**Background**

Our robotics laboratory studies how soft hands grip everyday objects and how people react to touching them. It needs a life-size, tendon-driven soft robotic hand that stands upright on a bench, with its drives beneath it. Visitors will shake and squeeze it, so the fingers must give in every direction. Researchers need to see the tendons' paths while it runs.

**Goals**

- Every digit curls separately until its tip meets the palm. The index, middle and ring fingers also bend separately at the knuckle. The thumb also swings across the palm and closes toward the index finger.
- The whole grasp holds 0.6 kg on a 30 mm handle laid across the palm.
- An empty hand closes fully within 2.5 s.
- It measures 155 to 200 mm from wrist to middle fingertip.
- A wrong position command must not draw any tendon beyond its useful stroke.

**Constraints**

- Ten hands a year.
- At most 400 mm high, and within a 220 mm circle apart from the supply lead.
- At most 1.6 kg without the supply, so that one person can carry it between benches.
- It stands free, or is screwed to our stands from below by five M4 screws, evenly spaced on a 106 mm circle.
- Supply is 12 V at up to 15 A (180 W). Power and data leave the base as one lead.
- Dry indoor use. The room is at 25 °C by day and may fall to 5 °C overnight.
- Parts and materials should cost about 1,000 dollars a hand.
- The maker is a small robotics workshop. Hard tooling cannot be paid for at this volume, and one technician assembles each hand.

---

**Ten separate pulls**

Five digits curl, three knuckles bend and the thumb has two further movements. That makes ten tendons, each with its own drive. The foam can open the digits again, so no tendon needs a partner.

A long finger curls through about 240 degrees along its length. With the tendon 11 mm from the finger's middle, this takes 11 x 4.19 = 46 mm of line. More goes into squeezing the foam, so I allow half of each sewn length. The longest is 118 mm, which gives a 59 mm stroke.

The handle weighs 5.9 N. Held between fingers and palm at a friction of 0.4, it needs 5.9 / (2 x 0.4) = 7.4 N of squeeze.

**A hand with no skeleton**

The core is flexible polyurethane foam, about 65 g. The same 400 cm³ in silicone would weigh some 440 g and take the product past 1.6 kg.

One soft mix would not do. All ten tendons together can press the foot of the wrist with 200 N over about 2,100 mm², or 0.1 MPa. Foam of 0.2 MPa stiffness would shorten by about half there, while foam of 3 MPa shortens by 3%. Firm foam therefore fills the wrist and palm up to 65 mm, and soft foam fills the knuckles, fingers and thumb. The two mixes are poured together into a two-part mould and knit as they rise.

Thread would cut through foam, so the tendons are sewn into a 0.4 mm knitted glove bonded over it. The glove is formed on a hand-shaped board and trimmed at the hem. Each tendon's end is sewn across 12 mm of cloth before it is knotted.

**Where ten drives fit**

One drive is 47 mm long from the back of its servo to the face of its winch. Ten in a flat ring need a radius of about 85 mm. With 22 mm of winch beyond that, the ring is about 221 mm across the winches' outer corners before any lead is plugged in, and the loops need some 20 mm more on each side. Three tiers would add 75 mm and make the product 425 mm high. Two tiers of five fit both limits.

Posts at the rim would stand among the servos and leads. A central column leaves the rim open. It is 38 mm across, and the nearest tendon tube passes about 2 mm from it. The winches reach 64.5 mm above their deck, so 72 mm columns leave 7.5 mm over them.

**Servo and winch**

A brushless gearmotor with a separate driver and encoder for every tendon would not suit the cost aim. I use the Dynamixel AX-12A bus servo, which holds its own controller and position sensor. It gives 1.5 N m at stall and 0.3 N m lasting. Its stored torque limit is set to 0.4 N m.

The drum is 40 mm across, so the line runs at a radius of 20.25 mm:

- lasting pull: 0.3 / 0.02025 = 14.8 N
- pull at the limit: 0.4 / 0.02025 = 19.8 N
- line in 300 degrees: 106 mm

At the torque limit the unloaded servo turns at about 94 degrees/s, or 33 mm/s of line, and winds 59 mm in 1.8 s. A 25 mm drum would take 2.8 s.

The winch hangs on the servo's horn without an outer bearing. The groove is 8.5 mm from the case, so 20 N puts 0.17 N m on the 8 mm output, or 3.4 MPa. Winches and servo frames are printed in PETG, which needs no tooling for 100 of each a year.

Each tendon is tied just taut with its servo one stroke short of the end of its travel. A wrong position command then has nothing more to wind in.

**Getting the lines down the tower**

Each tendon runs in a PTFE tube, 2 mm outside and 1 mm inside, from the palm to just above its winch. The tube keeps the line off the acrylic. Cable ties at the hand plate and under its last deck stop it sliding.

Drives are assigned to tendons so that nine tubes bend by 34 degrees at most. The tenth, for drawing the thumb to the index finger, crosses under the hand from front to back. It makes two nearly right-angled bends over printed resin fairleads. At a friction of 0.1 this costs about a quarter of its pull.

**Plates, columns and the return of the pull**

The four plates are 3 mm clear acrylic, laser-cut and annealed. They keep the tendons in view. Aluminium plates of the same thickness would add about 330 g and break the mass limit.

The tendons' pull returns through the foam, hand plate, wrist prop and columns to the servo decks. The prop is a clear turned ring, 42 mm across. Without it, 200 N would bend the hand plate down onto the hub, 0.7 mm below.

The columns are turned acetal. An M8 screw clamps the upper column, the routing plate and a turned aluminium hub to the lower column. In a 20 K fall the 72 mm column shrinks 0.14 mm more than the steel screw. A disc spring in the hub, squeezed by 0.35 mm, keeps the stack tight.

Five turned aluminium feet are bonded under the base and tapped M4. The stand's screws clamp the feet alone and put no clamping load into the acrylic.

**Five feeds in one lead**

A single chain would put 15 A through plugs rated at 3 A. Each pair of servos therefore has its own feed: 2 x 1.5 A = 3 A. The five feeds leave in one braided sleeve, tied to the rim of the base.

**Assembly and service**

Drives are built on the bench and screwed to their decks from below. The tower is then stacked on its centre screws. The tubes go into beds in the foam, the glove is bonded on and the tendons are sewn. The hand is glued to its plate, and the tubes are fed through the tower as it is lowered.

The thumb blocks the driver at one spacer. That spacer stays on the hand plate, and a screw head beneath it drops into a locating hole. The other three screws are driven from above. Changing a hand means cutting ten lower ties and retying ten tendons.

**Check against the brief**

- Movements: ten separate tendons are provided. Full curl to the palm is to be tested.
- Grasp: to be tested. I estimate 12 N of squeeze and a hold of about 9 N at 0.4 friction.
- Closing: 1.8 s by unloaded speed, with all digits moving together. A thumb that waits for the fingers adds 0.9 s and misses the 2.5 s, so the host must overlap them. Closing against the foam is to be tested.
- Wrist to fingertip: met, about 175 mm (155 to 200).
- Yielding fingers: met, with nothing rigid inside the digits.
- Visible tendon paths: met below the hand; missed in the lower palm, where the glove hides the tubes and with them the lowest 30 to 40 mm of each path. The glove must carry a coloured line over each tube there; the tubes lie still in their beds, so the lines would show the paths. Where each line must lie on the flat glove, to fall over its tube once the cloth is stretched on the foam, is still to be worked out. The model doesn't have the lines, and they hold up the hand's release.
- Wrong position command: met by the winch setting, provided each tendon is tied at the right angle.
- Height: met, about 350 mm of 400. Circle: met, about 194 mm of 220 over the lead loops.
- Mass: not shown yet. I estimate 1.3 to 1.5 kg against 1.6 kg, which is too close for a guess. All parts must be weighed, and the winches printed with less infill if the sum is over.
- Mounting: met, five M4 feet on 106 mm. Standing free, the hand tips at about 3 N of sideways pull at the palm, so it must be screwed to one of the laboratory's stands before visitors shake it, and its instructions must say so. What a handshake puts on the glued wrist and the base plate has still to be worked out, then tried.
- Supply: met, 15 A and 180 W with all ten servos stalled, in one lead.
- Cold nights: the spring keeps 0.2 mm of squeeze by calculation. To be tested.
- Ten a year: met without hard tooling. One technician can assemble each, with the hand propped above the tower while its tubes are fed.
- Cost: not costed. The parts list must be priced against the 1,000 dollars before release. The bus servos, laser-cut plates and printed parts serve it.

Some weak spots remain. Closing the thumb before the fingers cuts the hold to about 6 N, and closing it over the handle cuts it further, perhaps below the 5.9 N needed. On a handle the host must therefore shut the fingers alone and keep the thumb off it; only an empty hand may close all its digits together. A tennis ball is too large to be wrapped and is held to only about 4 N. A servo run without its torque limit could pull 74 N, enough to tear a tendon through the glove and craze its deck in time. The host computer therefore reads each servo's stored limit back before it enables that drive. There is no brake, so a lasting grasp needs power.

design.py (build123d, millimetres) builds the pieces and their assembly, and ends with product, the parts list, where each made piece names the folder of its shop programs. Part 1 of 2:

FILE: design.py
"""Tendon-driven foam hand on a tower of ten servo winches."""

import functools
import math
from bisect import bisect
from itertools import accumulate

from build123d import *


# ---- Tower. Azimuths run anticlockwise from -y.
PLATE_D, PLATE_T = 152.4, 3
FOOT_D, FOOT_SOLE_D, FOOT_BORE, FOOT_H, FOOT_R = 18, 15, 11, 7, 53
FOOT_RECESS = 2  # below it each foot is tapped M4: a screw up through a bench or stand clamps the foot alone, and none of the acrylic
COLUMN_D, COLUMN_H = 38, 72
SPIGOT_D, SPIGOT_H, SPIGOT_HOLE = 10.6, 1.2, 11  # centres each plate
M8, M8_CORE, M8_CLEAR, M8_WASHER_T, M8_THREAD, M8_DRILLED = 8, 6.8, 8.5, 2, 25, 30  # screws through the columns
DOWEL_D, DOWEL_L, DOWEL_R, DOWEL_AZIMUTH = 3, 12, 10, 180  # clocks each plate
DOWEL_SEAT, DOWEL_HOLE, DOWEL_DEEP, DOWEL_SHALLOW = 2.95, 3.4, 9.5, 5
HUB_D, HUB_H, HUB_BORE, HUB_FLOOR = 21, 12, 18.5, 3
PROP_D, PROP_BORE = 42, 21.5  # a clear ring round the hub takes the tendons' pull from the hand plate into the column
DISC_D, DISC_BORE, DISC_T, DISC_FREE, DISC_SQUEEZE = 18, 8.2, 0.8, 1.3, 0.35  # DIN 2093: 740 N on the stack, and 460 N when it is 20 K colder
DISC_H = DISC_FREE - DISC_SQUEEZE
EDGE = 0.4
SPACER_D, SPACER_H, SPACER_R, SPACER_AZIMUTH, SPACERS = 12.7, 12.7, 65, -19.5, 4
THUMB_SPACER, LOCATING_HOLE = 1, 7.5  # the spacer under the thumb stays on the hand plate; the head of its lower screw drops into the routing plate
M2, M2_CLEAR, M4, M4_CLEAR, M4_WASHER_T = 2, 2.4, 4, 4.5, 0.8
LEAD_HOLE_D = 16
PER_TIER, SERVO_R, SERVO_AZIMUTH = 5, 50.8, 8.5
STEP = 360 / PER_TIER
BOTTOM_TOP = FOOT_H + PLATE_T
MIDDLE_TOP = BOTTOM_TOP + COLUMN_H + PLATE_T
ROUTING_TOP = MIDDLE_TOP + COLUMN_H + PLATE_T
WRIST_Z = ROUTING_TOP + SPACER_H + PLATE_T

# ---- One drive, from the plate under its servo: x along the output, y toward the column.
FRAME_L, FRAME_W, FRAME_T, FRAME_GAP = 38, 25, 4, 32.3
EAR_Y, EAR_Z, EAR_R, EAR_WALL_H = 8, 6.5, 3.5, 6.5
EAR_STEP_W, EAR_STEP = 6, 0.8  # the wall between two ears is set back
FRAME_HOLE_X, FRAME_HOLE_Y, FRAME_BORE, INSERT_D, INSERT_L = 14.5, 9, 8, 3, 4  # an M2 heat-set insert in each corner
CASE_H, CASE_W, CASE_D, CASE_CORNER = 50, 25, 32, 4.5  # Dynamixel AX-12A
RAIL_W, RAIL_T, RAIL_TOP, RAIL_HOLE_Y, RAIL_PITCH = 32, 2.5, 39, 13.5, 8
PAD_W, PAD_X, PAD_BOTTOM = 21, 19, 12
AXIS_Z = FRAME_T + CASE_H - 11.5
HORN_D, HORN_T, HORN_X, HORN_PCD, HORN_SHAFT_D = 22, 4, 21, 16, 8
PLUG_W, PLUG_T, PLUG_L, PLUG_OUT, PIN_PITCH = 9.9, 3.9, 7.9, 2, 2.5  # Molex 5264, three ways
SOCKET_Y, SOCKET_Z, SOCKET_GRIP = 5.2, 27.5, 0.02
IDLER_D, IDLER_L, IDLER_SEAT_D = 5, 4, 10
CASE_SCREW_D, CASE_SCREW_IN, CASE_SCREW_L = 3, 3, 3
WINCH_D, DRUM_D, WINCH_W, WINCH_LIP = 44, 40, 7, 1
WINCH_CBORE_D, WINCH_CBORE_H, WINCH_CLOCK = 5, 2, 22
EYE_D, EYE_R = 2, 19.5
GROOVE_X = HORN_X + WINCH_W / 2
DEAD_TURNS = 4

# ---- Tendons and their tubes
TENDON_D, TUBE_D, TUBE_HOLE = 0.5, 2, 2.6
LINE_R = (DRUM_D + TENDON_D) / 2
LOWER_DROP_Y = 27  # each tube passes its last plate in the plane of its winch's groove, so far in from the servo's middle; the lower ones pass inside the upper servos
UPPER_DROP_Y = (14, LINE_R, 73, 25, 23)
BEND_R, TUBE_TAIL = 8, 12  # of a tube's middle; how far it runs on below its last plate
FAR_DRIVE = 6  # its tube crosses the gap from front to back, over a fairlead in each top plate
FAIRLEAD_D, FAIRLEAD_BORE, FAIRLEAD_SHANK, FAIRLEAD_HOLE = 13, 2.4, 6.2, 6.5
WRIST_HOLE_INSET, WRIST_HOLE_SHARE, STUMP_INSET = 2, 0.052, 4.5  # the tubes go in under the glove's hem
BED_W, BED_SINK, BED_STEPS = 2.8, 2, 5  # an open bed is moulded into the palm for each tube, whose middle lies BED_SINK under the glove's outside
STITCH, WEAVE, TACK_L, KNOT_D = 5, 0.2, 12, 2.5  # the taut line stays nearly straight, and the cloth goes over and under it
LINE_FINISH, KNOT_FINISH, TUBE_FINISH = "#c9c49a fabric", "#6d6a50 fabric", "#f0f0ec plastic"
TIE_BAND_T, TIE_BAND_W, TIE_HEAD = 0.8, 2.5, 3.5
WIRE_D, LOOM_D, BAND_D = 1.5, 7.5, 1.6

# ---- Hand, from the middle of the hand plate's top. The outside of the glove
GLOVE_T, HEM_Z = 0.4, 3
PALM_TOP, PALM_CROWN, PALM_SHOULDER = 109, 11, 6
PALM = [  # z, x from, x to, palm side, back, fullness
    (HEM_Z, -33, 41, -36, 11, 2.6),
    (13, -33, 45, -34, 11, 2.6),
    (23, -35, 46, -33, 11, 2.6),
    (37, -39, 46, -31, 11, 2.7),
    (51, -42, 48, -28, 11, 2.8),
    (66, -43, 50, -25, 11, 3),
    (80, -45, 50, -24, 10.5, 3.3),
    (90, -49, 51, -23.5, 9, 3.6),
    (PALM_TOP, -50, 52.5, -22, 3.5, 3.8),
]
FIRM_TOP = 65  # the wrist and palm are poured firm up to here; the knuckles, the fingers and the thumb are soft
PADS = [  # x, z, half width, half height, rise toward the palm side
    (-26, 48, 14, 26, 4), (4, 62, 17, 19, -4), (27, 36, 13, 22, 3), (3, 26, 8, 16, -2),
    (-35, 91, 8, 9, 1.5), (-11, 92, 7, 11, 2), (12, 93, 7, 11, 2), (37, 91, 8, 10, 1.5),
]
WEBS, WEB_W, WEB_L, WEB_DEPTH = (-25.5, -0.4, 25.6), 6, 14, 3  # the valleys between the knuckles, on both sides
DIGITS = {  # centre line x, y, z, width, thickness; the last row is the middle of the round tip
    "index": [(37, -9, 90, 20, 17), (38.6, -9, 105, 26, 22), (39.4, -10, 118, 25.5, 21), (40, -15, 132, 23.5, 20), (39.6, -23, 143, 22.5, 19), (39.4, -30, 149, 21, 18)],
    "middle": [(12, -9, 90, 19, 17), (12, -9, 105, 23, 22), (12.4, -9.5, 120, 24, 22), (12.6, -12, 138, 23.5, 21), (11.8, -19, 154, 22.5, 20), (11.8, -28, 165, 21.5, 19)],
    "ring": [(-12, -9, 90, 19, 17), (-12.4, -9, 105, 22.5, 21), (-12.6, -9.5, 119, 23, 21), (-12.4, -12, 134, 22, 20), (-11.8, -18, 148, 21.5, 19), (-11, -27, 158.5, 19.5, 18)],
    "little": [(-35, -9, 88, 18, 15), (-37.4, -9, 103, 22, 19), (-38.8, -9, 116, 21.5, 19), (-40, -10, 127, 19.5, 18), (-39, -13, 137, 17.5, 16), (-37.8, -16, 145, 13.5, 14)],
    "thumb": [(24, -13, 14, 16, 18), (35, -15, 27, 33, 36), (47, -17.5, 45, 37, 31), (57, -20, 64, 27, 23), (68, -22.5, 78, 21, 19), (77, -25, 88, 16, 15)],
}
FOLD_W = 1.8
FOLDS = [  # the glove's creases on the palm side: rise, then x, z along each
    (1.5, (-33, 45), (-19, 46), (-2, 51), (15, 59)),
    (1.5, (-52, 103), (-38, 104), (-25, 105)), (1.9, (-52, 94), (-40, 99), (-27, 101)), (1.9, (-51, 87), (-38, 94), (-28, 96)),
    (1.5, (-36, 91), (-32, 86), (-25, 92), (-21, 101)), (1.6, (-22, 101), (-11, 105), (-2, 102), (3, 98)),
    (1.9, (2, 101), (9, 106), (22, 106), (30, 100)), (1.5, (24, 109), (34, 106), (43, 108), (55, 112)),
    (2, (28, 102), (39, 96), (53, 92)), (1.9, (29, 96), (40, 89), (48, 81)), (1.6, (15, 89), (22, 82), (28, 84), (37, 86)),
    (2.2, (33, 82), (35, 65), (31, 52), (26, 38)), (2, (37, 62), (37, 39), (41, 27), (52, 19)),
    (2, (31, 47), (29, 34), (36, 27), (39, 17), (47, 12)), (2, (22, 46), (24, 24), (26, 12), (35, 5)),
    (1.6, (19, 51), (12, 35), (11, 20)), (1.4, (20, 40), (17, 28), (16, 12)),
    (1.9, (-36, 19), (-19, 20), (-6, 19), (3, 22)), (1.9, (-37, 11), (-19, 14), (-6, 13), (2, 16)),
    (1.1, (0, 90), (1, 76), (2, 65), (6, 59)), (1.4, (17, 86), (20, 75), (22, 68), (15, 58)), (1.6, (50, 69), (58, 60), (73, 57)),
    (1.4, (-14, 100), (-13, 88), (-11, 72)), (1.4, (-7, 98), (-5, 86), (-3, 72)), (1.4, (7, 101), (6, 88), (5, 74)), (1.4, (14, 100), (14, 88), (12, 74)),
    (1.2, (-25, 112), (-12, 114), (0, 112)), (1.1, (0, 112), (11, 112), (22, 110)),
    (1.4, (-25, 151), (-14, 145), (0, 147)), (1.2, (-22, 163), (-14, 154), (-1, 158)), (0.9, (-24, 137), (-12, 133), (-1, 136)),
    (1.4, (-2, 148), (12, 146), (25, 151)), (1.2, (-2, 143), (8, 140), (20, 142)), (1.1, (0, 166), (11, 163), (23, 165)),
    (1.4, (27, 149), (36, 139), (51, 147)), (1.2, (26, 135), (36, 132), (53, 139)), (1, (38, 125), (46, 125), (54, 127)),
    (1.1, (-47, 146), (-39, 141), (-31, 134)), (1, (-42, 129), (-35, 129), (-28, 133)), (1, (-40, 119), (-33, 120), (-26, 118)),
    (1, (41, 157), (39, 151), (37, 143)), (0.9, (12, 174), (10, 169), (9, 164)), (0.9, (-46, 125), (-43, 115), (-40, 108)),
    (1.1, (-21, 117), (-13, 116), (-4, 117)), (1.1, (4, 116), (12, 116), (20, 117)), (1.4, (53, 71), (60, 64), (71, 62)),
    (1.2, (-15, 93), (-10, 98), (-6, 95)), (1.2, (-14, 89), (-10, 92), (-5, 88)), (1.2, (-13, 84), (-8, 85), (-4, 82)), (1.2, (-12, 78), (-8, 79), (-4, 76)),  # puckers along the stitches
    (1.2, (5, 93), (11, 95), (15, 98)), (1.2, (6, 86), (11, 88), (15, 90)), (1.2, (5, 77), (10, 79), (14, 83)),
    (1, (-28, 75), (-21, 73), (-12, 73)), (1.3, (21, 55), (22, 49), (27, 50)), (1.4, (-7, 35), (-1, 29), (1, 22), (-1, 18)),
    (1.1, (2, 40), (10, 49), (18, 57)), (1, (8, 36), (13, 44), (18, 50)), (1.3, (34, 85), (38, 81), (41, 75)),
]
WRIST_THREAD = [(5, 25), (14, 26), (22, 27), (31, 27)]  # a long stitch over the tubes

TENDONS = [  # from the little finger's side, on drives chosen so that the tubes run nearly straight and no two meet: name, drive, digit, x and z from the knot to the tube's mouth, then along the tube
    ("little flexor", 2, "little", [(-39, 133), (-40, 112), (-35, 91), (-33, 65), (-32, 44)], [(-32, 24), (-32.5, HEM_Z)]),
    ("thumb opposer", 8, "thumb", [(59, 66), (46, 58), (24, 59), (2, 60), (-9, 41)], [(-19, 22), (-29.5, HEM_Z)]),
    ("ring knuckle", 7, "ring", [(-12, 119), (-14, 110), (-13, 96), (-11, 75), (-6, 32)], [(-13, 18), (-21, HEM_Z)]),
    ("ring flexor", 3, "ring", [(-12, 152), (-13, 132), (-11, 113), (-10, 96), (-8, 75), (0, 36)], [(-5, 19), (-11, HEM_Z)]),
    ("middle knuckle", 4, "middle", [(12, 119), (9, 110), (7, 99), (6, 78), (6, 38)], [(2, 19), (-1, HEM_Z)]),
    ("middle flexor", 9, "middle", [(11, 156), (10, 138), (12, 113), (10, 99), (9, 78), (12, 38)], [(10, 19), (9, HEM_Z)]),
    ("index knuckle", 0, "index", [(36, 113), (33, 105), (29, 94), (23, 73), (18, 38)], [(18, 19), (19, HEM_Z)]),
    ("index flexor", 1, "index", [(37, 137), (36, 122), (37, 112), (33, 95), (28, 75), (25, 38)], [(26, 19), (29, HEM_Z)]),
    ("thumb adductor", 6, "thumb", [(66, 81), (56, 72), (44, 68), (37, 54), (34, 38)], [(36, 19), (37.5, HEM_Z)]),
    ("thumb flexor", 5, "thumb", [(76, 85), (67, 73), (57, 59), (48, 46), (43, 34)], [(44, 19), (41.5, HEM_Z)]),
]
FLEXORS = {t[2]: t for t in TENDONS if t[0].endswith("flexor")}  # knotted at the tips; the short tendons add their pull at the roots
SHORTENING, TAKE_UP = 0.5, 0.3  # of the sewn length: the most that a tendon is drawn in, which shuts a flexor's digit; what a short tendon gives as its digit shuts
SEWN = {k: [0, *accumulate(math.dist(a, b) for a, b in zip(sewn, sewn[1:]))] for _, k, _, sewn, _ in TENDONS}
TRAVEL = {k: round(math.degrees(SHORTENING * run[-1] / LINE_R)) for k, run in SEWN.items()}
ROOT_Z, THUMB_ROOT_X, THUMB_ROOT_Z = 110, 52.5, 55  # where the digits leave the palm
FINGER_BAYS = dict(zip(("little", "ring", "middle", "index"), zip((-60, *WEBS), (*WEBS, 60))))
KNUCKLE_Y, THUMB_PIVOT, THUMB_TILT = -13.5, (54, -20, 57), 28
GRASP, PAYLOAD = (4, 80), 0.6  # where a handle lies across the palm, and the kg that the grasp holds
CURL = {"little": 140, "ring": 135, "middle": 140, "index": 125, "thumb": 140}  # until the tip comes to the palm

# ---- Bus leads: from drive, to drive, and radius, azimuth, height of the loop between them
LEADS = [
    (4, 0, [(69, -88, 31), (78, -78, 26), (81, -61, 16), (82, -47, 6), (82, -34, 5), (80, -26, 15), (70, -24, 24), (58, -24, 33)]),
    (0, 1, [(68, -16, 30), (75, -16, 22), (82, -14, 14), (82, -8, 4), (71, 6, 3), (71, 24, 3), (82, 38, 4), (81, 44, 15), (71, 46, 24), (58, 48, 33)]),
    (1, 2, [(68, 55, 29), (77, 52, 19), (82, 51, 11), (81, 58, 3.5), (72, 76, 3), (74, 100, 3), (83, 112, 7), (78, 116, 18), (66, 116, 27), (57, 120, 34)]),
    (8, 9, [(69, -124, 106), (78, -114, 97), (85, -103, 92), (90, -97, 99), (86, -93, 109), (79, -87, 102), (77, -80, 92), (72, -71, 93), (60, -62, 106)]),
    (9, 5, [(69, -53, 106), (77, -57, 95), (83, -57, 84), (85, -47, 79), (84, -31, 81), (84, -18, 80), (85, -9, 79), (82, -2, 88), (72, 4, 97), (58, 11, 108)]),
    (5, 6, [(68, 20, 106), (75, 26, 97), (79, 35, 93), (79, 47, 96), (77, 60, 97), (81, 69, 92), (89, 74, 90), (93, 79, 98), (85, 82, 105), (68, 83, 107), (57, 85, 111)]),
    (7, 3, [(68, 163, 104), (78, 170, 94), (83, 180, 76), (83, 186, 50), (78, 185, 30), (68, 184, 27), (57, 192, 33)]),
]
OUTER, INNER = -1, 1  # a servo's two sockets
FEEDS = [  # drive, socket, and the way down the back of the tower to the loom
    (2, OUTER, [(68, 127, 29), (77, 136, 19), (81, 150, 11), (82, 168, 6)]),
    (4, INNER, [(58, -96, 32), (72, -104, 21), (77, -124, 16), (79, -150, 18), (85, -172, 22), (90, 176, 19), (90, 173, 10)]),
    (8, INNER, [(58, -132, 107), (72, -140, 96), (82, -152, 84), (89, -168, 56), (93, 176, 32), (94, 168, 16), (90, 172, 5)]),
    (7, INNER, [(55, 156, 108), (54, 154, 98), (FOOT_R, 153, 84), (59, 152, 73), (74, 153, 65), (83, 158, 42), (82, 169, 18)]),
    (6, OUTER, [(68, 92, 104), (77, 101, 95), (82, 116, 82), (84, 134, 54), (85, 150, 26), (85, 166, 11)]),
]
RELIEF_R, RELIEF_AZIMUTH, RELIEF_HOLE = 70, 190, 4.5  # a cable tie holds the loom to the bottom plate's rim
LOOM = [(81, 182, 8.5), (81, 196, 8.5), (87, 212, 5), (100, 230, 4), (115, 243, 4), (135, 251, 4), (160, 254, 4)]  # the feeds leave as one lead, in a braided sleeve that is thicker than a single feed
BENCH_PLUGS = [(-185, 46 + 12 * (n - 2)) for n in range(len(FEEDS))]


def station(k):
    """Where drive k stands: 0 to 4 on the bottom plate, 5 to 9 on the middle plate."""
    upper = k >= PER_TIER
    return Rot(0, 0, SERVO_AZIMUTH + STEP * (k + upper / 2)) * Pos(0, -SERVO_R, MIDDLE_TOP if upper else BOTTOM_TOP)


def polar(radius, azimuth, z=0):
    return Vector(radius * math.sin(math.radians(azimuth)), -radius * math.cos(math.radians(azimuth)), z)


def on(place, x, y, z):
    return (place * Pos(x, y, z)).position


def plan(points):
    return [(p.X, p.Y) for p in points]


LOWER, UPPER, DRIVES = range(PER_TIER), range(PER_TIER, 2 * PER_TIER), range(2 * PER_TIER)
FRAME_HOLES = [(x, y) for x in (FRAME_HOLE_X, -FRAME_HOLE_X) for y in (FRAME_HOLE_Y, -FRAME_HOLE_Y)]
HORN_HOLES = plan(polar(HORN_PCD / 2, 90 * i) for i in range(4))
SPACER_HOLES = plan(polar(SPACER_R, SPACER_AZIMUTH + 360 / SPACERS * i) for i in range(SPACERS))
SCREWED_SPACERS = [at for i, at in enumerate(SPACER_HOLES) if i != THUMB_SPACER]
BETWEEN_LOWER = plan(polar(FOOT_R, SERVO_AZIMUTH + STEP * (k + 0.5)) for k in LOWER)
BETWEEN_UPPER = plan(polar(FOOT_R, SERVO_AZIMUTH + STEP * k) for k in LOWER)
DROP_Y = [*[LOWER_DROP_Y] * PER_TIER, *UPPER_DROP_Y]
COVER_SCREWS = [(side * (CASE_W / 2 - CASE_SCREW_IN), FRAME_T + CASE_H - CASE_SCREW_IN) for side in (-1, 1)]
DOWEL_AT = plan([polar(DOWEL_R, DOWEL_AZIMUTH)])
ON_AXIS = Pos(0, 0, AXIS_Z) * Rot(-WINCH_CLOCK, 0, 0) * Plane.YZ.location  # z along the output, -y toward the tendon's eye


# ---- Hand
def between(rows, stations, s):
    """The row at s, on curves through the given rows that never overshoot them."""
    k = min(max(bisect(stations, s) - 1, 0), len(rows) - 2)
    rate = lambda i: [(b - a) / (stations[i + 1] - stations[i]) for a, b in zip(rows[i], rows[i + 1])]
    slope = lambda i: [2 * p * q / (p + q) if p * q > 0 else 0 for p, q in zip(rate(max(i - 1, 0)), rate(min(i, len(rows) - 2)))]
    h = stations[k + 1] - stations[k]
    t = (s - stations[k]) / h
    return [(1 + 2 * t) * (1 - t) ** 2 * a + t * (1 - t) ** 2 * h * p + t * t * (3 - 2 * t) * b + t * t * (t - 1) * h * q for a, b, p, q in zip(rows[k], rows[k + 1], slope(k), slope(k + 1))]


def oval(a, b, n, shares):
    """Points and outward directions at these shares of the way round an oval of fullness n, from the middle of its back."""
    power = lambda v, e: math.copysign(abs(v) ** e, v)
    turns = [math.tau * i / 360 for i in range(361)]
    spot = lambda t: (lambda r: (r * a * math.sin(t), r * b * math.cos(t)))((abs(math.sin(t)) ** n + abs(math.cos(t)) ** n) ** (-1 / n))
    fine = [spot(t) for t in turns]
    run = [0, *accumulate(math.dist(p, q) for p, q in zip(fine, fine[1:]))]
    for share in shares:
        i = bisect(run, share * run[-1]) - 1
        u, v = spot(turns[i] + turns[1] * (share * run[-1] - run[i]) / (run[i + 1] - run[i]))
        du, dv = power(u / a, n - 1) / a, power(v / b, n - 1) / b
        yield u, v, du / math.hypot(du, dv), dv / math.hypot(du, dv)


def spread(count, creased):
    """Shares of the way round a section; on the glove they lie closer on the palm side."""
    return [i / count + 0.07 * creased * math.sin(math.tau * i / count) for i in range(count)]


def bell(distance, width):
    return math.exp(-(distance / width) ** 2)


def crease(x, z):
    """How far the glove stands off the foam: each fold is a round ridge that dies away at both ends."""
    total = 0
    for rise, *line in FOLDS:
        if math.dist((x, z), line[1]) < math.dist(line[0], line[-1]) + 3 * FOLD_W:
            away, along = min((math.hypot(x - a[0] - t * (b[0] - a[0]), z - a[1] - t * (b[1] - a[1])), (i + t) / (len(line) - 1))
                              for i, (a, b) in enumerate(zip(line, line[1:]))
                              for t in [min(max(((x - a[0]) * (b[0] - a[0]) + (z - a[1]) * (b[1] - a[1])) / math.dist(a, b) ** 2, 0), 1)])
            total += (rise * bell(away, FOLD_W) * math.sin(math.pi * (0.08 + 0.84 * along)) ** 0.6) ** 2
    return math.sqrt(total)


def section(points, creased):
    return Face(Wire([Edge.make_spline(points, periodic=True, parameters=[*spread(len(points), creased), 1])]))


def stations(length, cap, pitch):
    """Even steps along a body and round its end, which is cap long: distance, share of the cap."""
    whole = length + cap * math.radians(85)
    count = round(whole / pitch)
    return [(min(s, length), math.sin(t), math.cos(t)) for i in range(count + 1) for s in [whole * i / count] for t in [max(s - length, 0) / cap]]


def palm_rings(inset, creased):
    shares, out = spread(96 if creased else 60, creased), []
    for z, up, full in stations(PALM_TOP - PALM_CROWN - HEM_Z, PALM_CROWN, 1.6 if creased else 3):
        z += HEM_Z + up * PALM_CROWN
        _, x0, x1, y0, y1, n = between(PALM, [r[0] for r in PALM], z)
        a, b, points = (x1 - x0) / 2 - PALM_SHOULDER * (1 - full), (y1 - y0) / 2 * full, []
        for u, v, du, dv in oval(a, b, n, shares):
            x, front = (x0 + x1) / 2 + u, min(max(0.3 - dv, 0), 1) * full
            pad = sum(h * bell(x - px, w) * bell(z - pz, l) for px, pz, w, l, h in PADS) * max(-v / b, 0) ** 2 * full
            web = sum(WEB_DEPTH * bell(x - wx, WEB_W) for wx in WEBS) * bell(z - PALM_TOP, WEB_L) * v / b * full
            lift = (crease(x, z) * front if creased and front else 0) - inset * full
            points.append((x + du * lift, (y0 + y1) / 2 + v - pad - web + dv * lift, z - inset * up))
        out.append(points)
    return out


def spine(name):
    """A digit's length, and its row at any distance along it."""
    rows = DIGITS[name]
    run = [0, *accumulate(math.dist(a[:3], b[:3]) for a, b in zip(rows, rows[1:]))]
    return run[-1], lambda s: between(rows, run, s)


def digit_rings(name, inset, creased):
    (length, row), cap = spine(name), DIGITS[name][-1][4] / 2
    shares, out = spread(28 if creased else 16, creased), []
    for s, up, full in stations(length, cap, 1.6 if creased else 3):
        *centre, width, thick = row(s)
        along = (Vector(row(min(s + 6, length))[:3]) - Vector(row(max(s - 6, 0))[:3])).normalized()
        side = Vector(0, 1, 0).cross(along).normalized()
        back, centre, points = along.cross(side), Vector(centre) + along * up * cap, []
        for u, v, du, dv in oval(width / 2 * full, thick / 2 * full, 2 + 0.3 * full, shares):
            p, front = centre + side * u + back * v, min(max(0.3 - dv, 0), 1) * full
            lift = (crease(p.X, p.Z) * front if creased and front else 0) - inset * full
            points.append(tuple(p + (side * du + back * dv) * lift - along * inset * up))
        out.append(points)
    return out


@functools.cache
def hand_rings(inset, creased):
    return [palm_rings(inset, creased), *(digit_rings(name, inset, creased) for name in DIGITS)]


@functools.cache
def hand_body(inset, creased):
    """Palm and five digits as one solid, inset from the glove's outside."""
    with BuildPart() as hand:
        palm, *digits = [loft([section(ring, creased) for ring in rings], clean=False, mode=Mode.PRIVATE) for rings in hand_rings(inset, creased)]
        add(palm, clean=False)
        add(digits, clean=False)
    return hand.part


def wrist(inset, shares):
    """Points round the wrist at the glove's hem, set in from it, each with its outward direction."""
    _, x0, x1, y0, y1, n = PALM[0]
    return [(Vector((x0 + x1) / 2 + u, (y0 + y1) / 2 + v), Vector(du, dv)) for u, v, du, dv in oval((x1 - x0) / 2 - inset, (y1 - y0) / 2 - inset, n, shares)]


WRIST_HOLES = wrist(WRIST_HOLE_INSET, [0.5 + WRIST_HOLE_SHARE * (4.5 - i) for i in DRIVES])


def skin_plane(x, z, creased=True):
    """The plane that touches the palm side of the glove there."""
    hits = []
    for rings in hand_rings(0, creased):
        for low, high in zip(rings, rings[1:]):
            for i in (i for i in range(len(low)) if abs(low[i][0] - x) < 9 and abs(low[i][2] - z) < 9):
                for a, b, c in ((low[i], low[i - 1], high[i]), (high[i - 1], high[i], low[i - 1])):
                    area = lambda p, q: (p[0] - x) * (q[2] - z) - (q[0] - x) * (p[2] - z)
                    weights = area(b, c), area(c, a), area(a, b)
                    if min(weights) * max(weights) >= 0 and sum(weights):
                        hits.append((sum(w * p[1] for w, p in zip(weights, (a, b, c))) / sum(weights), (Vector(b) - Vector(a)).cross(Vector(c) - Vector(a))))
    y, normal = min(hits, key=lambda hit: hit[0])
    return Plane((x, y, z), z_dir=normal * -math.copysign(1, normal.Y))


def skin(x, z, depth, creased=True):
    return skin_plane(x, z, creased).offset(-depth).origin


@functools.cache
def bed_line(i):
    """The middle of a tube in the palm, from the hem to its mouth, each point with the way in which the bed opens."""
    _, _, _, sewn, buried = TENDONS[i]
    (hole, out), rows = WRIST_HOLES[i], [*buried[::-1], sewn[-1]]
    line = [(hole + Vector(0, 0, HEM_Z), out)]
    for n in range(1, BED_STEPS + 1):
        share = n / BED_STEPS
        x, z = between(rows, [z for _, z in rows], HEM_Z + share * (sewn[-1][1] - HEM_Z))
        line.append((skin(x, z, BED_SINK, False), (out * (1 - share) + Vector(0, -share)).normalized()))
    return line


def bed_section(centre, out):
    """A level U round the tube, which reaches out through the skin."""
    r, reach = BED_W / 2, 3 * BED_W
    corners = [(0, -r), (reach, -r), (reach, r), (0, r)]
    return Plane(centre, out, (0, 0, 1)) * Face(Wire([Edge.make_three_point_arc((0, r), (-r, 0), (0, -r)), *(Edge.make_line(a, b) for a, b in zip(corners, corners[1:]))]))


def make_foam_core():
    with BuildPart() as core:
        add(hand_body(GLOVE_T, False), clean=False)
        for i in DRIVES:
            (hem, out), *line, (mouth, front) = bed_line(i)
            loft([bed_section(*row) for row in ((hem - Vector(0, 0, 0.2), out), *line, (mouth + Vector(0, 0, 1), front))], ruled=True, clean=False, mode=Mode.SUBTRACT)
        extrude(section([p for p, _ in wrist(STUMP_INSET, spread(24, False))], False), HEM_Z, dir=(0, 0, 1), clean=False)
    return core.part


def make_glove():
    with BuildPart() as glove:
        add(hand_body(0, True), clean=False)
        add(hand_body(GLOVE_T, True), mode=Mode.SUBTRACT, clean=False)
    return glove.part


# ---- The tubes' way down the tower. They only guide: each bend lies on the edge of a hole, 34 degrees at most, or on a fairlead, and the tube is straight between.
def level(p, z):
    return Vector(p.X, p.Y, z)


def at_height(points, z):
    """Where a falling line passes that height, and the way it heads there."""
    a, b = next((a, b) for a, b in zip(points, points[1:]) if a.Z >= z > b.Z)
    return a + (b - a) * (a.Z - z) / (a.Z - b.Z), (b - a).normalized()


def last_plate(k):
    return MIDDLE_TOP if k in LOWER else ROUTING_TOP


def meets_drum(k):
    """The angle above the level at which the line from the last plate touches the drum, on the column's side."""
    y, z = DROP_Y[k], COLUMN_H + PLATE_T / 2 - AXIS_Z
    return math.atan2(z, y) - math.acos(LINE_R / math.hypot(y, z))


def line_corners(i):
    """From the glove's hem to the drum."""
    k, hole = TENDONS[i][1], WRIST_HOLES[i][0]
    drop, angle = on(station(k), GROOVE_X, DROP_Y[k], 0), meets_drum(k)
    high, low = (WRIST_Z - BEND_R, ROUTING_TOP - PLATE_T + BEND_R) if k == FAR_DRIVE else (WRIST_Z - PLATE_T, last_plate(k) - PLATE_T / 2)
    return [level(hole, WRIST_Z + HEM_Z), level(hole, high), level(drop, low), on(station(k), GROOVE_X, LINE_R * math.cos(angle), AXIS_Z + LINE_R * math.sin(angle))]


def tube_line(i):
    """Points and headings from the hem to the tube's end, which aims at the groove; each corner is rounded."""
    corners, line = line_corners(i), []
    for a, corner, b in zip(corners, corners[1:], corners[2:]):
        before, after = (corner - a).normalized(), (b - corner).normalized()
        half = math.radians(before.get_angle(after)) / 2
        lead, sag = BEND_R * math.tan(half), BEND_R * (1 / math.cos(half) - 1)
        line += [(corner - before * lead, before), (corner + (after - before).normalized() * sag, before + after), (corner + after * lead, after)]
    outlet, aim = at_height(corners, last_plate(TENDONS[i][1]) - PLATE_T)
    return [(corners[0], Vector(0, 0, -1)), *line, (outlet + aim * TUBE_TAIL, aim)]


def tube_holes(top):
    """A hole for each tube that passes this plate, in steps of 0.5: as wide as the tube's slant asks."""
    holes = {}
    for i in (i for i in DRIVES if last_plate(TENDONS[i][1]) <= top):
        (p, above), (q, below) = [at_height([p for p, _ in tube_line(i)], z) for z in (top, top - PLATE_T)]
        width = math.dist(*plan([p, q])) + TUBE_D / min(-above.Z, -below.Z)
        if TENDONS[i][1] == FAR_DRIVE:
            holes.setdefault(FAIRLEAD_HOLE, []).extend(plan([FAIRLEADS[1]]))
        else:
            holes.setdefault(math.ceil(2 * width + 0.3) / 2, []).extend(plan([(p + q) / 2]))
    return sorted(holes.items())


def frame_holes(tier):
    return plan(on(station(k), x, y, 0) for k in tier for x, y in FRAME_HOLES)


FAR_TENDON = [k for _, k, *_ in TENDONS].index(FAR_DRIVE)
FAIRLEADS = line_corners(FAR_TENDON)[1:3]
COLUMN_HOLES = [(SPIGOT_HOLE, [(0, 0)]), (DOWEL_HOLE, DOWEL_AT)]
PLATE_HOLES = {  # diameter, centres; a stud in the hole over each foot centres it while it is bonded, and a long screw's tip passes there
    "bottom": [(M2_CLEAR, frame_holes(LOWER)), (RELIEF_HOLE, plan([polar(RELIEF_R, RELIEF_AZIMUTH)])), (M4_CLEAR, BETWEEN_LOWER), *COLUMN_HOLES],
    "middle": [(M2_CLEAR, frame_holes(UPPER)), *tube_holes(MIDDLE_TOP), (LEAD_HOLE_D, BETWEEN_UPPER), *COLUMN_HOLES],
    "routing": [*tube_holes(ROUTING_TOP), (M4_CLEAR, SCREWED_SPACERS), (LOCATING_HOLE, [SPACER_HOLES[THUMB_SPACER]]), *COLUMN_HOLES],
    "hand": [(TUBE_HOLE, plan(WRIST_HOLES[i][0] for i in DRIVES if i != FAR_TENDON)), (FAIRLEAD_HOLE, plan(FAIRLEADS[:1])), (M4_CLEAR, SPACER_HOLES)],
}


# ---- Tower
def point_depth(d):
    """Of a 118 degree drill."""
    return d / 2 / math.tan(math.radians(59))


def turned(profile):
    """The half section (r, z) of a round piece."""
    return Plane.XZ * Face(Wire.make_polygon(profile))


def drilled(d, depth):
    """The half section of a blind hole that goes down from z = 0."""
    return turned([(0, 0), (d / 2, 0), (d / 2, -depth), (0, -depth - point_depth(d))])


def plate(name):
    with BuildPart() as part:
        with BuildSketch():
            Circle(PLATE_D / 2)
            for d, centres in PLATE_HOLES[name]:
                with Locations(*centres):
                    Circle(d / 2, mode=Mode.SUBTRACT)
        extrude(amount=PLATE_T)
    return part.part


def make_bottom_plate():
    return plate("bottom")


def make_middle_plate():
    return plate("middle")


def make_routing_plate():
    return plate("routing")


def make_hand_plate():
    return plate("hand")


def spigot_end(d):
    """The half section of an end that stands on a plate."""
    return [(SPIGOT_D / 2 - EDGE, -SPIGOT_H), (SPIGOT_D / 2, EDGE - SPIGOT_H), (SPIGOT_D / 2, 0), (d / 2 - EDGE, 0), (d / 2, EDGE)]


DOWEL_HOLES = {  # diameter and depth in the lower end, then in the upper end
    "lower": [(DOWEL_SEAT, DOWEL_DEEP), (DOWEL_SEAT, DOWEL_SHALLOW)],
    "upper": [(DOWEL_HOLE, DOWEL_SHALLOW), (DOWEL_SEAT, DOWEL_DEEP)],
}


def column(name, bore):
    half = [*bore, *spigot_end(COLUMN_D)]
    with BuildPart() as part:
        revolve(turned([*half, *((r, COLUMN_H - z) for r, z in half[::-1])]), Axis.Z)
        for (d, depth), end in zip(DOWEL_HOLES[name], (Pos(*DOWEL_AT[0], 0) * Rot(180, 0, 0), Pos(*DOWEL_AT[0], COLUMN_H))):
            revolve(end * drilled(d, depth), Axis((*DOWEL_AT[0], 0), (0, 0, 1)), mode=Mode.SUBTRACT)
    return part.part


def make_lower_column():
    thread, floor = M8_THREAD - SPIGOT_H, M8_DRILLED - SPIGOT_H
    return column("lower", [(0, floor + point_depth(M8_CORE)), (M8_CORE / 2, floor), (M8_CORE / 2, thread), (M8 / 2, thread), (M8 / 2, -SPIGOT_H)])


def make_upper_column():
    return column("upper", [(M8_CLEAR / 2, -SPIGOT_H)])


def make_hub():
    """It clamps the routing plate, holds the column screw's disc spring, and centres the wrist prop."""
    cup = [(HUB_D / 2, HUB_H - EDGE), (HUB_D / 2 - EDGE, HUB_H), (HUB_BORE / 2, HUB_H), (HUB_BORE / 2, HUB_FLOOR), (M8_CLEAR / 2, HUB_FLOOR), (M8_CLEAR / 2, -SPIGOT_H)]
    with BuildPart() as hub:
        revolve(turned([*spigot_end(HUB_D), *cup]), Axis.Z)
    return hub.part


def make_wrist_prop():
    with BuildPart() as prop:
        Cylinder(PROP_D / 2, SPACER_H, align=(Align.CENTER, Align.CENTER, Align.MIN))
        chamfer(prop.edges().filter_by(GeomType.CIRCLE), EDGE)
        Hole(PROP_BORE / 2)
    return prop.part


def make_fairlead():
    """A bell mouth that the tube lies on. z = 0 is flush with the plate's far face; the line's pull presses the flange on the near one."""
    bell = BEND_R - TUBE_D / 2
    lip = math.sqrt(bell ** 2 - (bell - (FAIRLEAD_D - FAIRLEAD_BORE) / 2) ** 2)
    with BuildPart() as fairlead:
        with BuildSketch(Plane.XZ):
            with BuildLine():
                mouth = RadiusArc((FAIRLEAD_BORE / 2, 0), (FAIRLEAD_D / 2, lip), bell)
                Polyline(mouth @ 1, (FAIRLEAD_D / 2, PLATE_T), (FAIRLEAD_SHANK / 2, PLATE_T), (FAIRLEAD_SHANK / 2, EDGE), (FAIRLEAD_SHANK / 2 - EDGE, 0), mouth @ 0)
            make_face()
        revolve(axis=Axis.Z)
    return fairlead.part


def make_spacer():
    with BuildPart() as spacer:
        Cylinder(SPACER_D / 2, SPACER_H, align=(Align.CENTER, Align.CENTER, Align.MIN))
        chamfer(spacer.edges().filter_by(GeomType.CIRCLE), EDGE)
        Hole(M4 / 2)
    return spacer.part


def make_ring_foot():
    with BuildPart() as foot:
        revolve(turned([(0, 0), (FOOT_SOLE_D / 2, 0), (FOOT_D / 2, FOOT_H), (0, FOOT_H)]), Axis.Z)
        with Locations((0, 0, FOOT_H)):
            CounterBoreHole(M4 / 2, FOOT_BORE / 2, FOOT_RECESS)
    return foot.part


# ---- Drive
def make_servo_frame():
    with BuildPart() as frame:
        with BuildSketch(Plane.YZ):
            Rectangle(FRAME_W, EAR_WALL_H, align=(Align.CENTER, Align.MIN))
            for side in (-1, 1):
                Polygon(*[(side * y, z) for y, z in ((FRAME_W / 2, EAR_WALL_H), (EAR_Y + 2, EAR_Z + EAR_R), (EAR_Y - 2, EAR_Z + EAR_R), (EAR_Y - 6, EAR_WALL_H))][::side], align=None)
            with Locations((-EAR_Y, EAR_Z), (EAR_Y, EAR_Z)):
                Circle(M2_CLEAR / 2, mode=Mode.SUBTRACT)
        extrude(amount=FRAME_L / 2, both=True)
        fillet(frame.edges().filter_by(Axis.X).group_by(Axis.Z)[-1], 2.5)
        chamfer(frame.edges().filter_by(Axis.Y).group_by(Axis.Z)[0], 1)
        with Locations((0, 0, FRAME_T)):
            Box(FRAME_GAP, 2 * FRAME_W, 2 * EAR_Z, align=(Align.CENTER, Align.CENTER, Align.MIN), mode=Mode.SUBTRACT)
        with Locations((-FRAME_L / 2, 0, 0), (FRAME_L / 2, 0, 0)):
            Box(2 * EAR_STEP, EAR_STEP_W, 4 * EAR_Z, mode=Mode.SUBTRACT)
        with BuildSketch():
            Circle(FRAME_BORE / 2)
            with Locations(*FRAME_HOLES):
                Circle(INSERT_D / 2)
        extrude(amount=FRAME_T, mode=Mode.SUBTRACT)
    return frame.part


def make_winch():
    """z = 0 lies on the horn. The groove's flanks stand at 45 degrees; the tendon comes out through the eye and is tied under a screw."""
    flank = (WINCH_D - DRUM_D) / 2
    rim = [(WINCH_D / 2, 0), (WINCH_D / 2, WINCH_LIP), (DRUM_D / 2, WINCH_LIP + flank)]
    with BuildPart() as winch:
        revolve(turned([(0, 0), *rim, *((r, WINCH_W - z) for r, z in rim[::-1]), (0, WINCH_W)]), Axis.Z)
        chamfer(winch.edges().filter_by(GeomType.CIRCLE).sort_by(Axis.Z)[-1], EDGE)
        with Locations(Plane.XY.offset(WINCH_W)):
            with Locations(*HORN_HOLES):
                CounterBoreHole(M2_CLEAR / 2, WINCH_CBORE_D / 2, WINCH_CBORE_H, WINCH_W)
            with Locations((0, -EYE_R)):
                Hole(EYE_D / 2, WINCH_W - WINCH_LIP - flank)
    return winch.part


# ---- Bought parts
def make_servo_case():
    top, rail_holes = FRAME_T + CASE_H, [RAIL_TOP - 3 - RAIL_PITCH * i for i in range(4)]
    with BuildPart() as case:
        with BuildSketch(Plane.YZ) as body:
            with Locations((0, FRAME_T)):
                Rectangle(CASE_W, CASE_H, align=(Align.CENTER, Align.MIN))
            fillet(body.vertices().group_by(Axis.Y)[-1], CASE_CORNER)
        extrude(amount=CASE_D / 2, both=True)
        with Locations((0, 0, FRAME_T)):  # it stands on its rails
            Box(CASE_D - 11, RAIL_W, 4, mode=Mode.SUBTRACT)
        for side in (-1, 1):
            face = Plane.YZ.offset(side * CASE_D / 2)
            with BuildSketch(face) as rail:  # mounting rails
                with Locations((0, FRAME_T)):
                    Rectangle(RAIL_W, RAIL_TOP - FRAME_T, align=(Align.CENTER, Align.MIN))
                chamfer(rail.vertices(), 2)
                with Locations(*[(y, z) for y in (-RAIL_HOLE_Y, RAIL_HOLE_Y) for z in rail_holes]):
                    Circle(0.9, mode=Mode.SUBTRACT)
                with Locations(*[(y, z - RAIL_PITCH / 2) for y in (-RAIL_W / 2, RAIL_W / 2) for z in rail_holes[:-1]]):  # notches between the holes
                    Rectangle(1, 1, mode=Mode.SUBTRACT)
            extrude(amount=-side * RAIL_T)
            with Locations(*[(side * (CASE_D / 2 - RAIL_T - 1), 0, z - RAIL_PITCH / 2) for z in rail_holes]):  # ribs between the nut pockets
                Box(2, RAIL_W - 1, 3.6)
            with BuildSketch(Plane.YZ.offset(side * (CASE_D / 2 - 6))):  # seams of the three shells
                with Locations((0, top - CASE_H)):
                    RectangleRounded(CASE_W + 2, CASE_H + 1, CASE_CORNER, align=(Align.CENTER, Align.MIN))
                    RectangleRounded(CASE_W - 0.6, CASE_H - 0.3, CASE_CORNER, align=(Align.CENTER, Align.MIN), mode=Mode.SUBTRACT)
            extrude(amount=0.2, both=True, mode=Mode.SUBTRACT)
            with BuildSketch(face) as pad:  # gear housing in front, board housing behind
                with Locations((0, PAD_BOTTOM)):
                    Rectangle(PAD_W, (AXIS_Z - HORN_D / 2 - 1 if side > 0 else top - 2) - PAD_BOTTOM, align=(Align.CENTER, Align.MIN))
                fillet(pad.vertices(), 3)
            extrude(amount=side * (PAD_X - CASE_D / 2))
            with BuildSketch(face):
                with Locations((-EAR_Y, EAR_Z), (EAR_Y, EAR_Z)):
                    Circle(M2 / 2)
            extrude(amount=-side * 5, mode=Mode.SUBTRACT)
        with BuildSketch(Plane.YZ.offset(CASE_D / 2)):  # output bush
            with Locations((0, AXIS_Z)):
                Circle(HORN_SHAFT_D / 2 + 0.05)
        extrude(amount=-6, mode=Mode.SUBTRACT)
        with BuildSketch(Plane.YZ.offset(CASE_D / 2)):  # the gear cover's two bright screws
            with Locations(*COVER_SCREWS):
                Circle(CASE_SCREW_D / 2)
        extrude(amount=-CASE_SCREW_L, mode=Mode.SUBTRACT)
        back = Plane.YZ.offset(-PAD_X)
        with BuildSketch(back):  # two bus sockets
            with Locations((-SOCKET_Y, SOCKET_Z), (SOCKET_Y, SOCKET_Z)):
                add(plug_section(PLUG_T - SOCKET_GRIP))
        extrude(amount=PLUG_L - PLUG_OUT, mode=Mode.SUBTRACT)
        with BuildSketch(back):
            with Locations((0, AXIS_Z)):
                Circle(IDLER_D / 2)
        extrude(amount=IDLER_L, mode=Mode.SUBTRACT)
        with BuildSketch(back):  # the seat round the idler nut, lamp window and cable relief
            with Locations((0, AXIS_Z)):
                Circle(IDLER_SEAT_D / 2)
                Circle(IDLER_D / 2 + 1, mode=Mode.SUBTRACT)
            with Locations((-8, AXIS_Z + 1)):
                SlotOverall(5, 2, rotation=90)
            with Locations((0, PAD_BOTTOM + 6)):
                RectangleRounded(11, 8, 1)
        extrude(amount=1, mode=Mode.SUBTRACT)
        with BuildSketch(back):  # heads of the four case screws
            with Locations(*[(side * (PAD_W / 2 - CASE_SCREW_IN), z) for side in (-1, 1) for z in (PAD_BOTTOM + CASE_SCREW_IN - 0.5, top - 2 - CASE_SCREW_IN)]):
                Circle(CASE_SCREW_D / 2)
        extrude(amount=0.6, mode=Mode.SUBTRACT)
    return case.part


def make_servo_horn():
    """z = 0 is the face that the winch lies on."""
    with BuildPart() as horn:
        Cylinder(HORN_D / 2, HORN_T, align=(Align.CENTER, Align.CENTER, Align.MAX))
        Cylinder(HORN_SHAFT_D / 2, HORN_X - CASE_D / 2 + 5.9, align=(Align.CENTER, Align.CENTER, Align.MAX))
        Hole(3, 1.5)
        with Locations(*HORN_HOLES):
            Hole(M2 / 2, HORN_T)
    return horn.part


def make_idler_nut():
    with BuildPart() as nut:
        Cylinder(IDLER_D / 2, IDLER_L, align=(Align.CENTER, Align.CENTER, Align.MIN))
        Hole(1.5)
    return nut.part


def make_cover_screw():
    """Its head, sunk flush at z = 0."""
    with BuildPart() as screw:
        Cylinder(CASE_SCREW_D / 2, CASE_SCREW_L, align=(Align.CENTER, Align.CENTER, Align.MAX))
        fillet(screw.edges().sort_by(Axis.Z)[-1], EDGE)
        with BuildSketch():
            Rectangle(M2, M2 / 4)
            Rectangle(M2 / 4, M2)
        extrude(amount=-1, mode=Mode.SUBTRACT)
    return screw.part


def plug_section(thickness):
    """Two cut corners key it."""
    w, t = PLUG_W / 2, thickness / 2
    return Face(Wire.make_polygon([(-w, t), (-w, 1 - t), (1 - w, -t), (w - 1, -t), (w, 1 - t), (w, t)]))


def make_bus_plug():
    """The wires go in at z = 0."""
    with BuildPart() as plug:
        extrude(plug_section(PLUG_T), PLUG_L, dir=(0, 0, 1))
        with Locations(*[(PIN_PITCH * i, 0, 0) for i in (-1, 0, 1)]):
            Box(1.8, 2.2, 8, mode=Mode.SUBTRACT)
    return plug.part


def make_cable_tie():
    """Drawn tight round a tube, tail cut off."""
    with BuildPart() as tie:
        with BuildSketch():
            Circle(TUBE_D / 2 + TIE_BAND_T)
            with Locations((TUBE_D / 2 + 0.3, 0)):
                RectangleRounded(TIE_HEAD, TIE_HEAD, 0.6, align=(Align.MIN, Align.CENTER))
            Circle(TUBE_D / 2, mode=Mode.SUBTRACT)
        extrude(amount=TIE_BAND_W)
    return tie.part


def make_tendon_knot():
    """z = 0 is the outside of the glove, on which the knot lies."""
    with BuildPart() as knot:
        with Locations((0, 0, KNOT_D / 2)):
            Sphere(KNOT_D / 2)
        Cylinder(TENDON_D / 2, 2 * GLOVE_T)
    return knot.part


def make_screw(d, length, head_d, head_h, head, key=0):
    """head: "cap", "button" or "pan"; key: across the flats of the socket, or none for a cross."""
    crown = {"cap": head_h / 10, "button": head_h * 0.8, "pan": head_h / 2}[head]
    with BuildPart() as screw:
        Cylinder(head_d / 2, head_h, align=(Align.CENTER, Align.CENTER, Align.MIN))
        fillet(screw.edges().sort_by(Axis.Z)[-1], crown)
        Cylinder(d / 2, length, align=(Align.CENTER, Align.CENTER, Align.MAX))
        with BuildSketch(Plane.XY.offset(head_h)):
            if key:
                RegularPolygon(key / 2, 6, major_radius=False)
            else:
                Rectangle(d, d / 4)
                Rectangle(d / 4, d)
        extrude(amount=-head_h * 0.55, mode=Mode.SUBTRACT)
    return screw.part


def make_insert():
    with BuildPart() as insert:
        Cylinder(INSERT_D / 2, INSERT_L, align=(Align.CENTER, Align.CENTER, Align.MAX))
        Hole(M2 / 2)
    return insert.part


def make_washer(bore, outside, thickness):
    with BuildPart() as washer:
        Cylinder(outside / 2, thickness, align=(Align.CENTER, Align.CENTER, Align.MIN))
        Hole(bore / 2)
    return washer.part

def make_disc_spring():
    """As fitted."""
    with BuildPart() as disc:
        revolve(turned([(DISC_D / 2, 0), (DISC_D / 2, DISC_T), (DISC_BORE / 2, DISC_H), (DISC_BORE / 2, DISC_H - DISC_T)]), Axis.Z)
    return disc.part


def make_dowel():
    with BuildPart() as dowel:
        Cylinder(DOWEL_D / 2, DOWEL_L, align=(Align.CENTER, Align.CENTER, Align.MIN))
        chamfer(dowel.edges().filter_by(GeomType.CIRCLE), 0.3)
    return dowel.part


# ---- Places
HAND = Pos(0, 0, WRIST_Z)
UNDER = Rot(180, 0, 0)
UP, DOWN = (0, 0, 1), (0, 0, -1)
CURLS, TIP, FOAM, CLOTH = "continuous curl of the soft", "tip of the", "foam core, bending along the", "knitted glove, folding on the"


def horn_place(k):
    return station(k) * ON_AXIS * Pos(0, 0, HORN_X)


def plug_place(k, side):
    return station(k) * Pos(-PAD_X - PLUG_OUT, side * SOCKET_Y, SOCKET_Z) * Plane.YZ.location


def bench_plug_place(x, y):
    return Pos(x, y, PLUG_T / 2) * Rot(0, 0, 180) * Plane.YZ.location


def way(place, x, y, z):
    return on(place, x, y, z) - place.position


def outlet_tie_place(i):
    """Round the tube, up against the underside of its last plate."""
    k = TENDONS[i][1]
    outlet, aim = at_height(line_corners(i), last_plate(k) - PLATE_T)
    slant = math.hypot(aim.X, aim.Y) / -aim.Z
    return Plane(outlet + aim * (TUBE_D / 2 + TIE_BAND_T) * slant, way(station(k), 1, 0, 0), aim).location


SOCKETS = [(k, OUTER) for k, _, _ in LEADS] + [(k, INNER) for _, k, _ in LEADS] + [(k, side) for k, side, _ in FEEDS]


# ---- Cables
def cable(d, finish, points):
    """points: body, place and, where it is fixed, direction; elsewhere the cable heads from the point before to the next."""
    spots = [Vector(p[1]) for p in points]
    heading = lambda i: (spots[min(i + 1, len(spots) - 1)] - spots[i]).normalized() if i == 0 else (spots[i] - spots[i - 1]).normalized() + ((spots[i + 1] - spots[i]).normalized() if i + 1 < len(spots) else Vector())
    return {"d": d, "finish": finish, "through": [[p[0], [round(v, 2) for v in spots[i]], [round(v, 3) for v in (Vector(p[2]) if len(p) > 2 else heading(i)).normalized()]] for i, p in enumerate(points)]}


def ribbon(start, loop, end):
    """The points of three wires side by side from plug to plug, pin 1 to pin 1."""
    spots = [start.position, *(polar(*p) for p in loop), end.position]
    ways = [way(start, 0, 0, -1), *((c - a).normalized() for a, c in zip(spots, spots[2:])), way(end, 0, 0, 1)]
    sides = [way(start, 1, 0, 0)]
    for w in ways[1:]:
        sides.append((sides[-1] - w * sides[-1].dot(w)).normalized())
    pins = way(end, 1, 0, 0)
    twist = math.atan2(sides[-1].cross(pins).dot(ways[-1]), sides[-1].dot(pins)) / (len(spots) - 1)
    sides = [s * math.cos(twist * i) + w.cross(s) * math.sin(twist * i) for i, (s, w) in enumerate(zip(sides, ways))]
    pitches = [PIN_PITCH, *[WIRE_D + 0.5] * len(loop), PIN_PITCH]
    return [[("tower", p + s * pitch * pin, w) for p, s, w, pitch in zip(spots, sides, ways, pitches)] for pin in (-1, 0, 1)]


def loom(radius=0, angle=0):
    """Points along the sleeve, so far off its middle."""
    spots = [polar(*p) for p in LOOM]
    ways = [(spots[min(i + 1, len(spots) - 1)] - spots[max(i - 1, 0)]).normalized() for i in range(len(spots))]
    return [("tower", Plane(p, w.cross(Vector(UP)), w).from_local_coords(polar(radius, angle)), w) for p, w in zip(spots, ways)]


def feed(n):
    """In the sleeve five wires lie in an inner ring and ten in an outer one."""
    (k, side, loop), turn = FEEDS[n], 360 / len(FEEDS)
    lay = [(1.8 * WIRE_D, turn * (n - 0.25)), (0.9 * WIRE_D, turn * n), (1.8 * WIRE_D, turn * (n + 0.25))]
    return [[*wire[:len(loop) + 1], *loom(*place), wire[-1]] for wire, place in zip(ribbon(plug_place(k, side), [*loop, *LOOM], bench_plug_place(*BENCH_PLUGS[n])), lay)]


def named(what, digit):
    return f"{what} {digit}" + " finger" * (digit != "thumb")


def on_glove(x, z, depth):
    return HAND.position + skin(x, z, depth)


def tube(i):
    """One length from its mouth, down its bed in the palm and through the plates, to just above its winch."""
    return [*(("tower", HAND.position + p) for p, _ in bed_line(i)[:0:-1]), *(("tower", p, heading) for p, heading in tube_line(i))]


def tendon(i):
    """From the knot in running stitch along the foam, under the glove's folds, through its tube, to the drum."""
    _, k, digit, sewn, _ = TENDONS[i]
    count, points = round(SEWN[k][-1] / STITCH), [(named(TIP, digit), on_glove(*sewn[0], 0))]
    for n in range(1, count):
        x, z = between(sewn, SEWN[k], SEWN[k][-1] * n / count)
        on_digit = x > THUMB_ROOT_X if digit == "thumb" else z > ROOT_Z
        points.append((named(TIP, digit) if on_digit else "tower", HAND.position + skin(x, z, WEAVE * (n % 2), False)))
    drum, (_, aim) = line_corners(i)[-1], tube_line(i)[-1]
    return cable(TENDON_D, LINE_FINISH, [*points, *tube(i), ("tower", drum - aim * 4, aim), (f"winch {k + 1}", drum, aim)])


def tack(digit, sewn):
    """Each tendon's end is sewn to and fro across the digit before it is knotted, so that it pulls on a strip of bonded cloth."""
    knot, along = Vector(sewn[0]), (Vector(sewn[1]) - Vector(sewn[0])).normalized()
    spots = [knot + along.cross(Vector(UP)) * TACK_L * n / 4 for n in range(-2, 3)]
    return cable(TENDON_D, LINE_FINISH, [(named(TIP, digit), on_glove(p.X, p.Y, -TENDON_D)) for p in spots])


def root_knot(digit, x, z):
    """The short tendons end in a few turns of themselves."""
    return cable(3 * TENDON_D, KNOT_FINISH, [(named(TIP, digit), on_glove(x + side, z, -TENDON_D)) for side in (-1.2, 1.2)])


def dead_turns(k):
    """The tendon's end on its winch: some turns on the drum, out through the eye, and a loop under the nearest screw head."""
    place, radius, turn = horn_place(k), DRUM_D / 2 + 1.5 * TENDON_D, DEAD_TURNS * 360 + 90 + WINCH_CLOCK + math.degrees(meets_drum(k))
    steps = round(turn / 45)
    points = [on(place, *polar(radius, turn * (1 - n / steps), WINCH_W / 2 + DEAD_TURNS * TENDON_D * (n / steps - 0.5))) for n in range(steps)]
    points += [on(place, 0, -EYE_R, WINCH_W - 2), on(place, 0, 1.5 - EYE_R, WINCH_W + TENDON_D), on(place, 0, -(HORN_PCD + WINCH_CBORE_D) / 2 - 1, WINCH_W + TENDON_D), on(place, 0, -(HORN_PCD + WINCH_CBORE_D) / 2 + 0.3, WINCH_W - 1.5)]
    return cable(TENDON_D, "#e6e2c4 fabric", [(f"winch {k + 1}", p) for p in points])


def elastic_band(head_d):
    z, reach, points = WRIST_Z + M4_WASHER_T + BAND_D / 2, (head_d + BAND_D) / 2, []
    for i, (x, y) in enumerate(SPACER_HOLES):
        for a in (SPACER_AZIMUTH + 360 / SPACERS * (i + half) for half in (-0.5, 0.5)):
            points.append(("tower", Vector(x, y) + polar(reach, a, z), polar(1, a + 90)))
    return cable(BAND_D, "#e4e0b4 rubber", [*points, points[0]])


def strain_relief():
    """Down through its hole, under the rim and round the loom."""
    (loom_r, _, loom_z), turn, out = LOOM[0], LOOM_D / 2 + TIE_BAND_T, polar(1, RELIEF_AZIMUTH)
    low, high, reach = loom_z - turn, loom_z + turn, loom_r + turn
    points = [("tower", polar(r, RELIEF_AZIMUTH, z), heading) for r, z, heading in (
        (RELIEF_R, low + turn, DOWN), (RELIEF_R + turn, low, out), (reach - turn, low, out), (reach, low + turn, UP), (reach - turn, high, -out), (RELIEF_R + turn, high, -out))]
    return cable(TIE_BAND_T + 0.4, "black plastic", [*points, points[0]])


def copies(name, first, count):
    return [f"{name}-{first + n + 1}" for n in range(count)]


def plug_name(k, side):
    return f"Bus plug-{SOCKETS.index((k, side)) + 1}"


def drive_steps(k):
    """A drive is built on the bench, and takes its inner lead there, where a finger reaches the socket."""
    out = way(station(k), 1, 0, 0)
    return [
        {"put": [f"Servo frame-{k + 1}"]},
        {"put": copies("Frame insert", 4 * k, 4), "from": DOWN, "travel": 10},
        {"put": [f"Servo case-{k + 1}", f"Servo horn-{k + 1}", f"Servo idler nut-{k + 1}", *copies("Servo cover screw", 2 * k, 2)], "from": UP, "travel": 20},
        {"put": copies("Ear screw", 4 * k, 2), "from": out, "travel": 12},
        {"put": copies("Ear screw", 4 * k + 2, 2), "from": -out, "travel": 12},
        {"put": [f"Winch-{k + 1}"], "from": out, "travel": 15},
        {"put": copies("Winch screw", 4 * k, 4), "from": out, "travel": 15},
        {"put": [plug_name(k, INNER)], "from": -out, "travel": 15},
    ]


def tier_steps(tier):
    return [step for k in tier for step in (
        {"group": f"drive {k + 1}", "steps": drive_steps(k)},
        {"put": [f"@drive {k + 1}"], "from": way(station(k), 0, -1, 0), "travel": 60},
        {"put": copies("Frame screw", 4 * k, 4), "from": DOWN, "travel": 12})]


if __name__ == "__main__":
    frame, case, horn, idler, winch = make_servo_frame(), make_servo_case(), make_servo_horn(), make_idler_nut(), make_winch()
    plug, tie, knot, spacer, foot, dowel = make_bus_plug(), make_cable_tie(), make_tendon_knot(), make_spacer(), make_ring_foot(), make_dowel()
    fairlead, cover_screw = make_fairlead(), make_cover_screw()
    m2x6, m2x8, insert = make_screw(M2, 6, 4, 1.6, "pan"), make_screw(M2, 8, 4, 1.6, "pan"), make_insert()
    (m4x6, m4x8, m4x10), m4_washer = [make_screw(M4, length, 7, 4, "cap", 3) for length in (6, 8, 10)], make_washer(4.3, 9, M4_WASHER_T)
    m8_cap, m8_button, m8_washer = make_screw(M8, 100, 13, 8, "cap", 6), make_screw(M8, 20, 14, 4.4, "button", 5), make_washer(8.4, 24, M8_WASHER_T)
    assembly = Compound(children=[
        Pos(0, 0, BOTTOM_TOP - PLATE_T) * make_bottom_plate(),  # Bottom plate-1
        Pos(0, 0, MIDDLE_TOP - PLATE_T) * make_middle_plate(),  # Middle plate-1
        Pos(0, 0, ROUTING_TOP - PLATE_T) * make_routing_plate(),  # Routing plate-1
        Pos(0, 0, WRIST_Z - PLATE_T) * make_hand_plate(),  # Hand plate-1
        *[Pos(x, y, 0) * foot for x, y in BETWEEN_LOWER],  # Ring foot
        Pos(0, 0, BOTTOM_TOP) * make_lower_column(),  # Lower column-1
        Pos(0, 0, MIDDLE_TOP) * make_upper_column(),  # Upper column-1
        *[Pos(*DOWEL_AT[0], z) * dowel for z in (BOTTOM_TOP + DOWEL_DEEP - DOWEL_L, MIDDLE_TOP - PLATE_T - DOWEL_SHALLOW, ROUTING_TOP - PLATE_T - DOWEL_DEEP)],  # Dowel
        Pos(0, 0, FOOT_H - M8_WASHER_T) * m8_washer,  # Column washer-1
        Pos(0, 0, FOOT_H - M8_WASHER_T) * UNDER * m8_button,  # Base screw-1
        Pos(0, 0, ROUTING_TOP) * make_hub(),  # Hub-1
        Pos(0, 0, ROUTING_TOP) * make_wrist_prop(),  # Wrist prop-1
        Pos(level(FAIRLEADS[0], WRIST_Z)) * UNDER * fairlead,  # Fairlead-1
        Pos(level(FAIRLEADS[1], ROUTING_TOP - PLATE_T)) * fairlead,  # Fairlead-2
        Pos(0, 0, ROUTING_TOP + HUB_FLOOR) * make_disc_spring(),  # Disc spring-1
        Pos(0, 0, ROUTING_TOP + HUB_FLOOR + DISC_H) * m8_cap,  # Column screw-1
        *[Pos(x, y, ROUTING_TOP) * spacer for x, y in SPACER_HOLES],  # Spacer
        *[Pos(x, y, ROUTING_TOP - PLATE_T) * UNDER * m4x8 for x, y in SCREWED_SPACERS],  # Spacer screw
        Pos(*SPACER_HOLES[THUMB_SPACER], ROUTING_TOP) * UNDER * m4x6,  # Locating screw-1
        *[Pos(x, y, WRIST_Z) * m4_washer for x, y in SPACER_HOLES],  # Hand plate washer
        *[Pos(x, y, WRIST_Z + M4_WASHER_T) * m4x10 for x, y in SPACER_HOLES],  # Hand plate screw
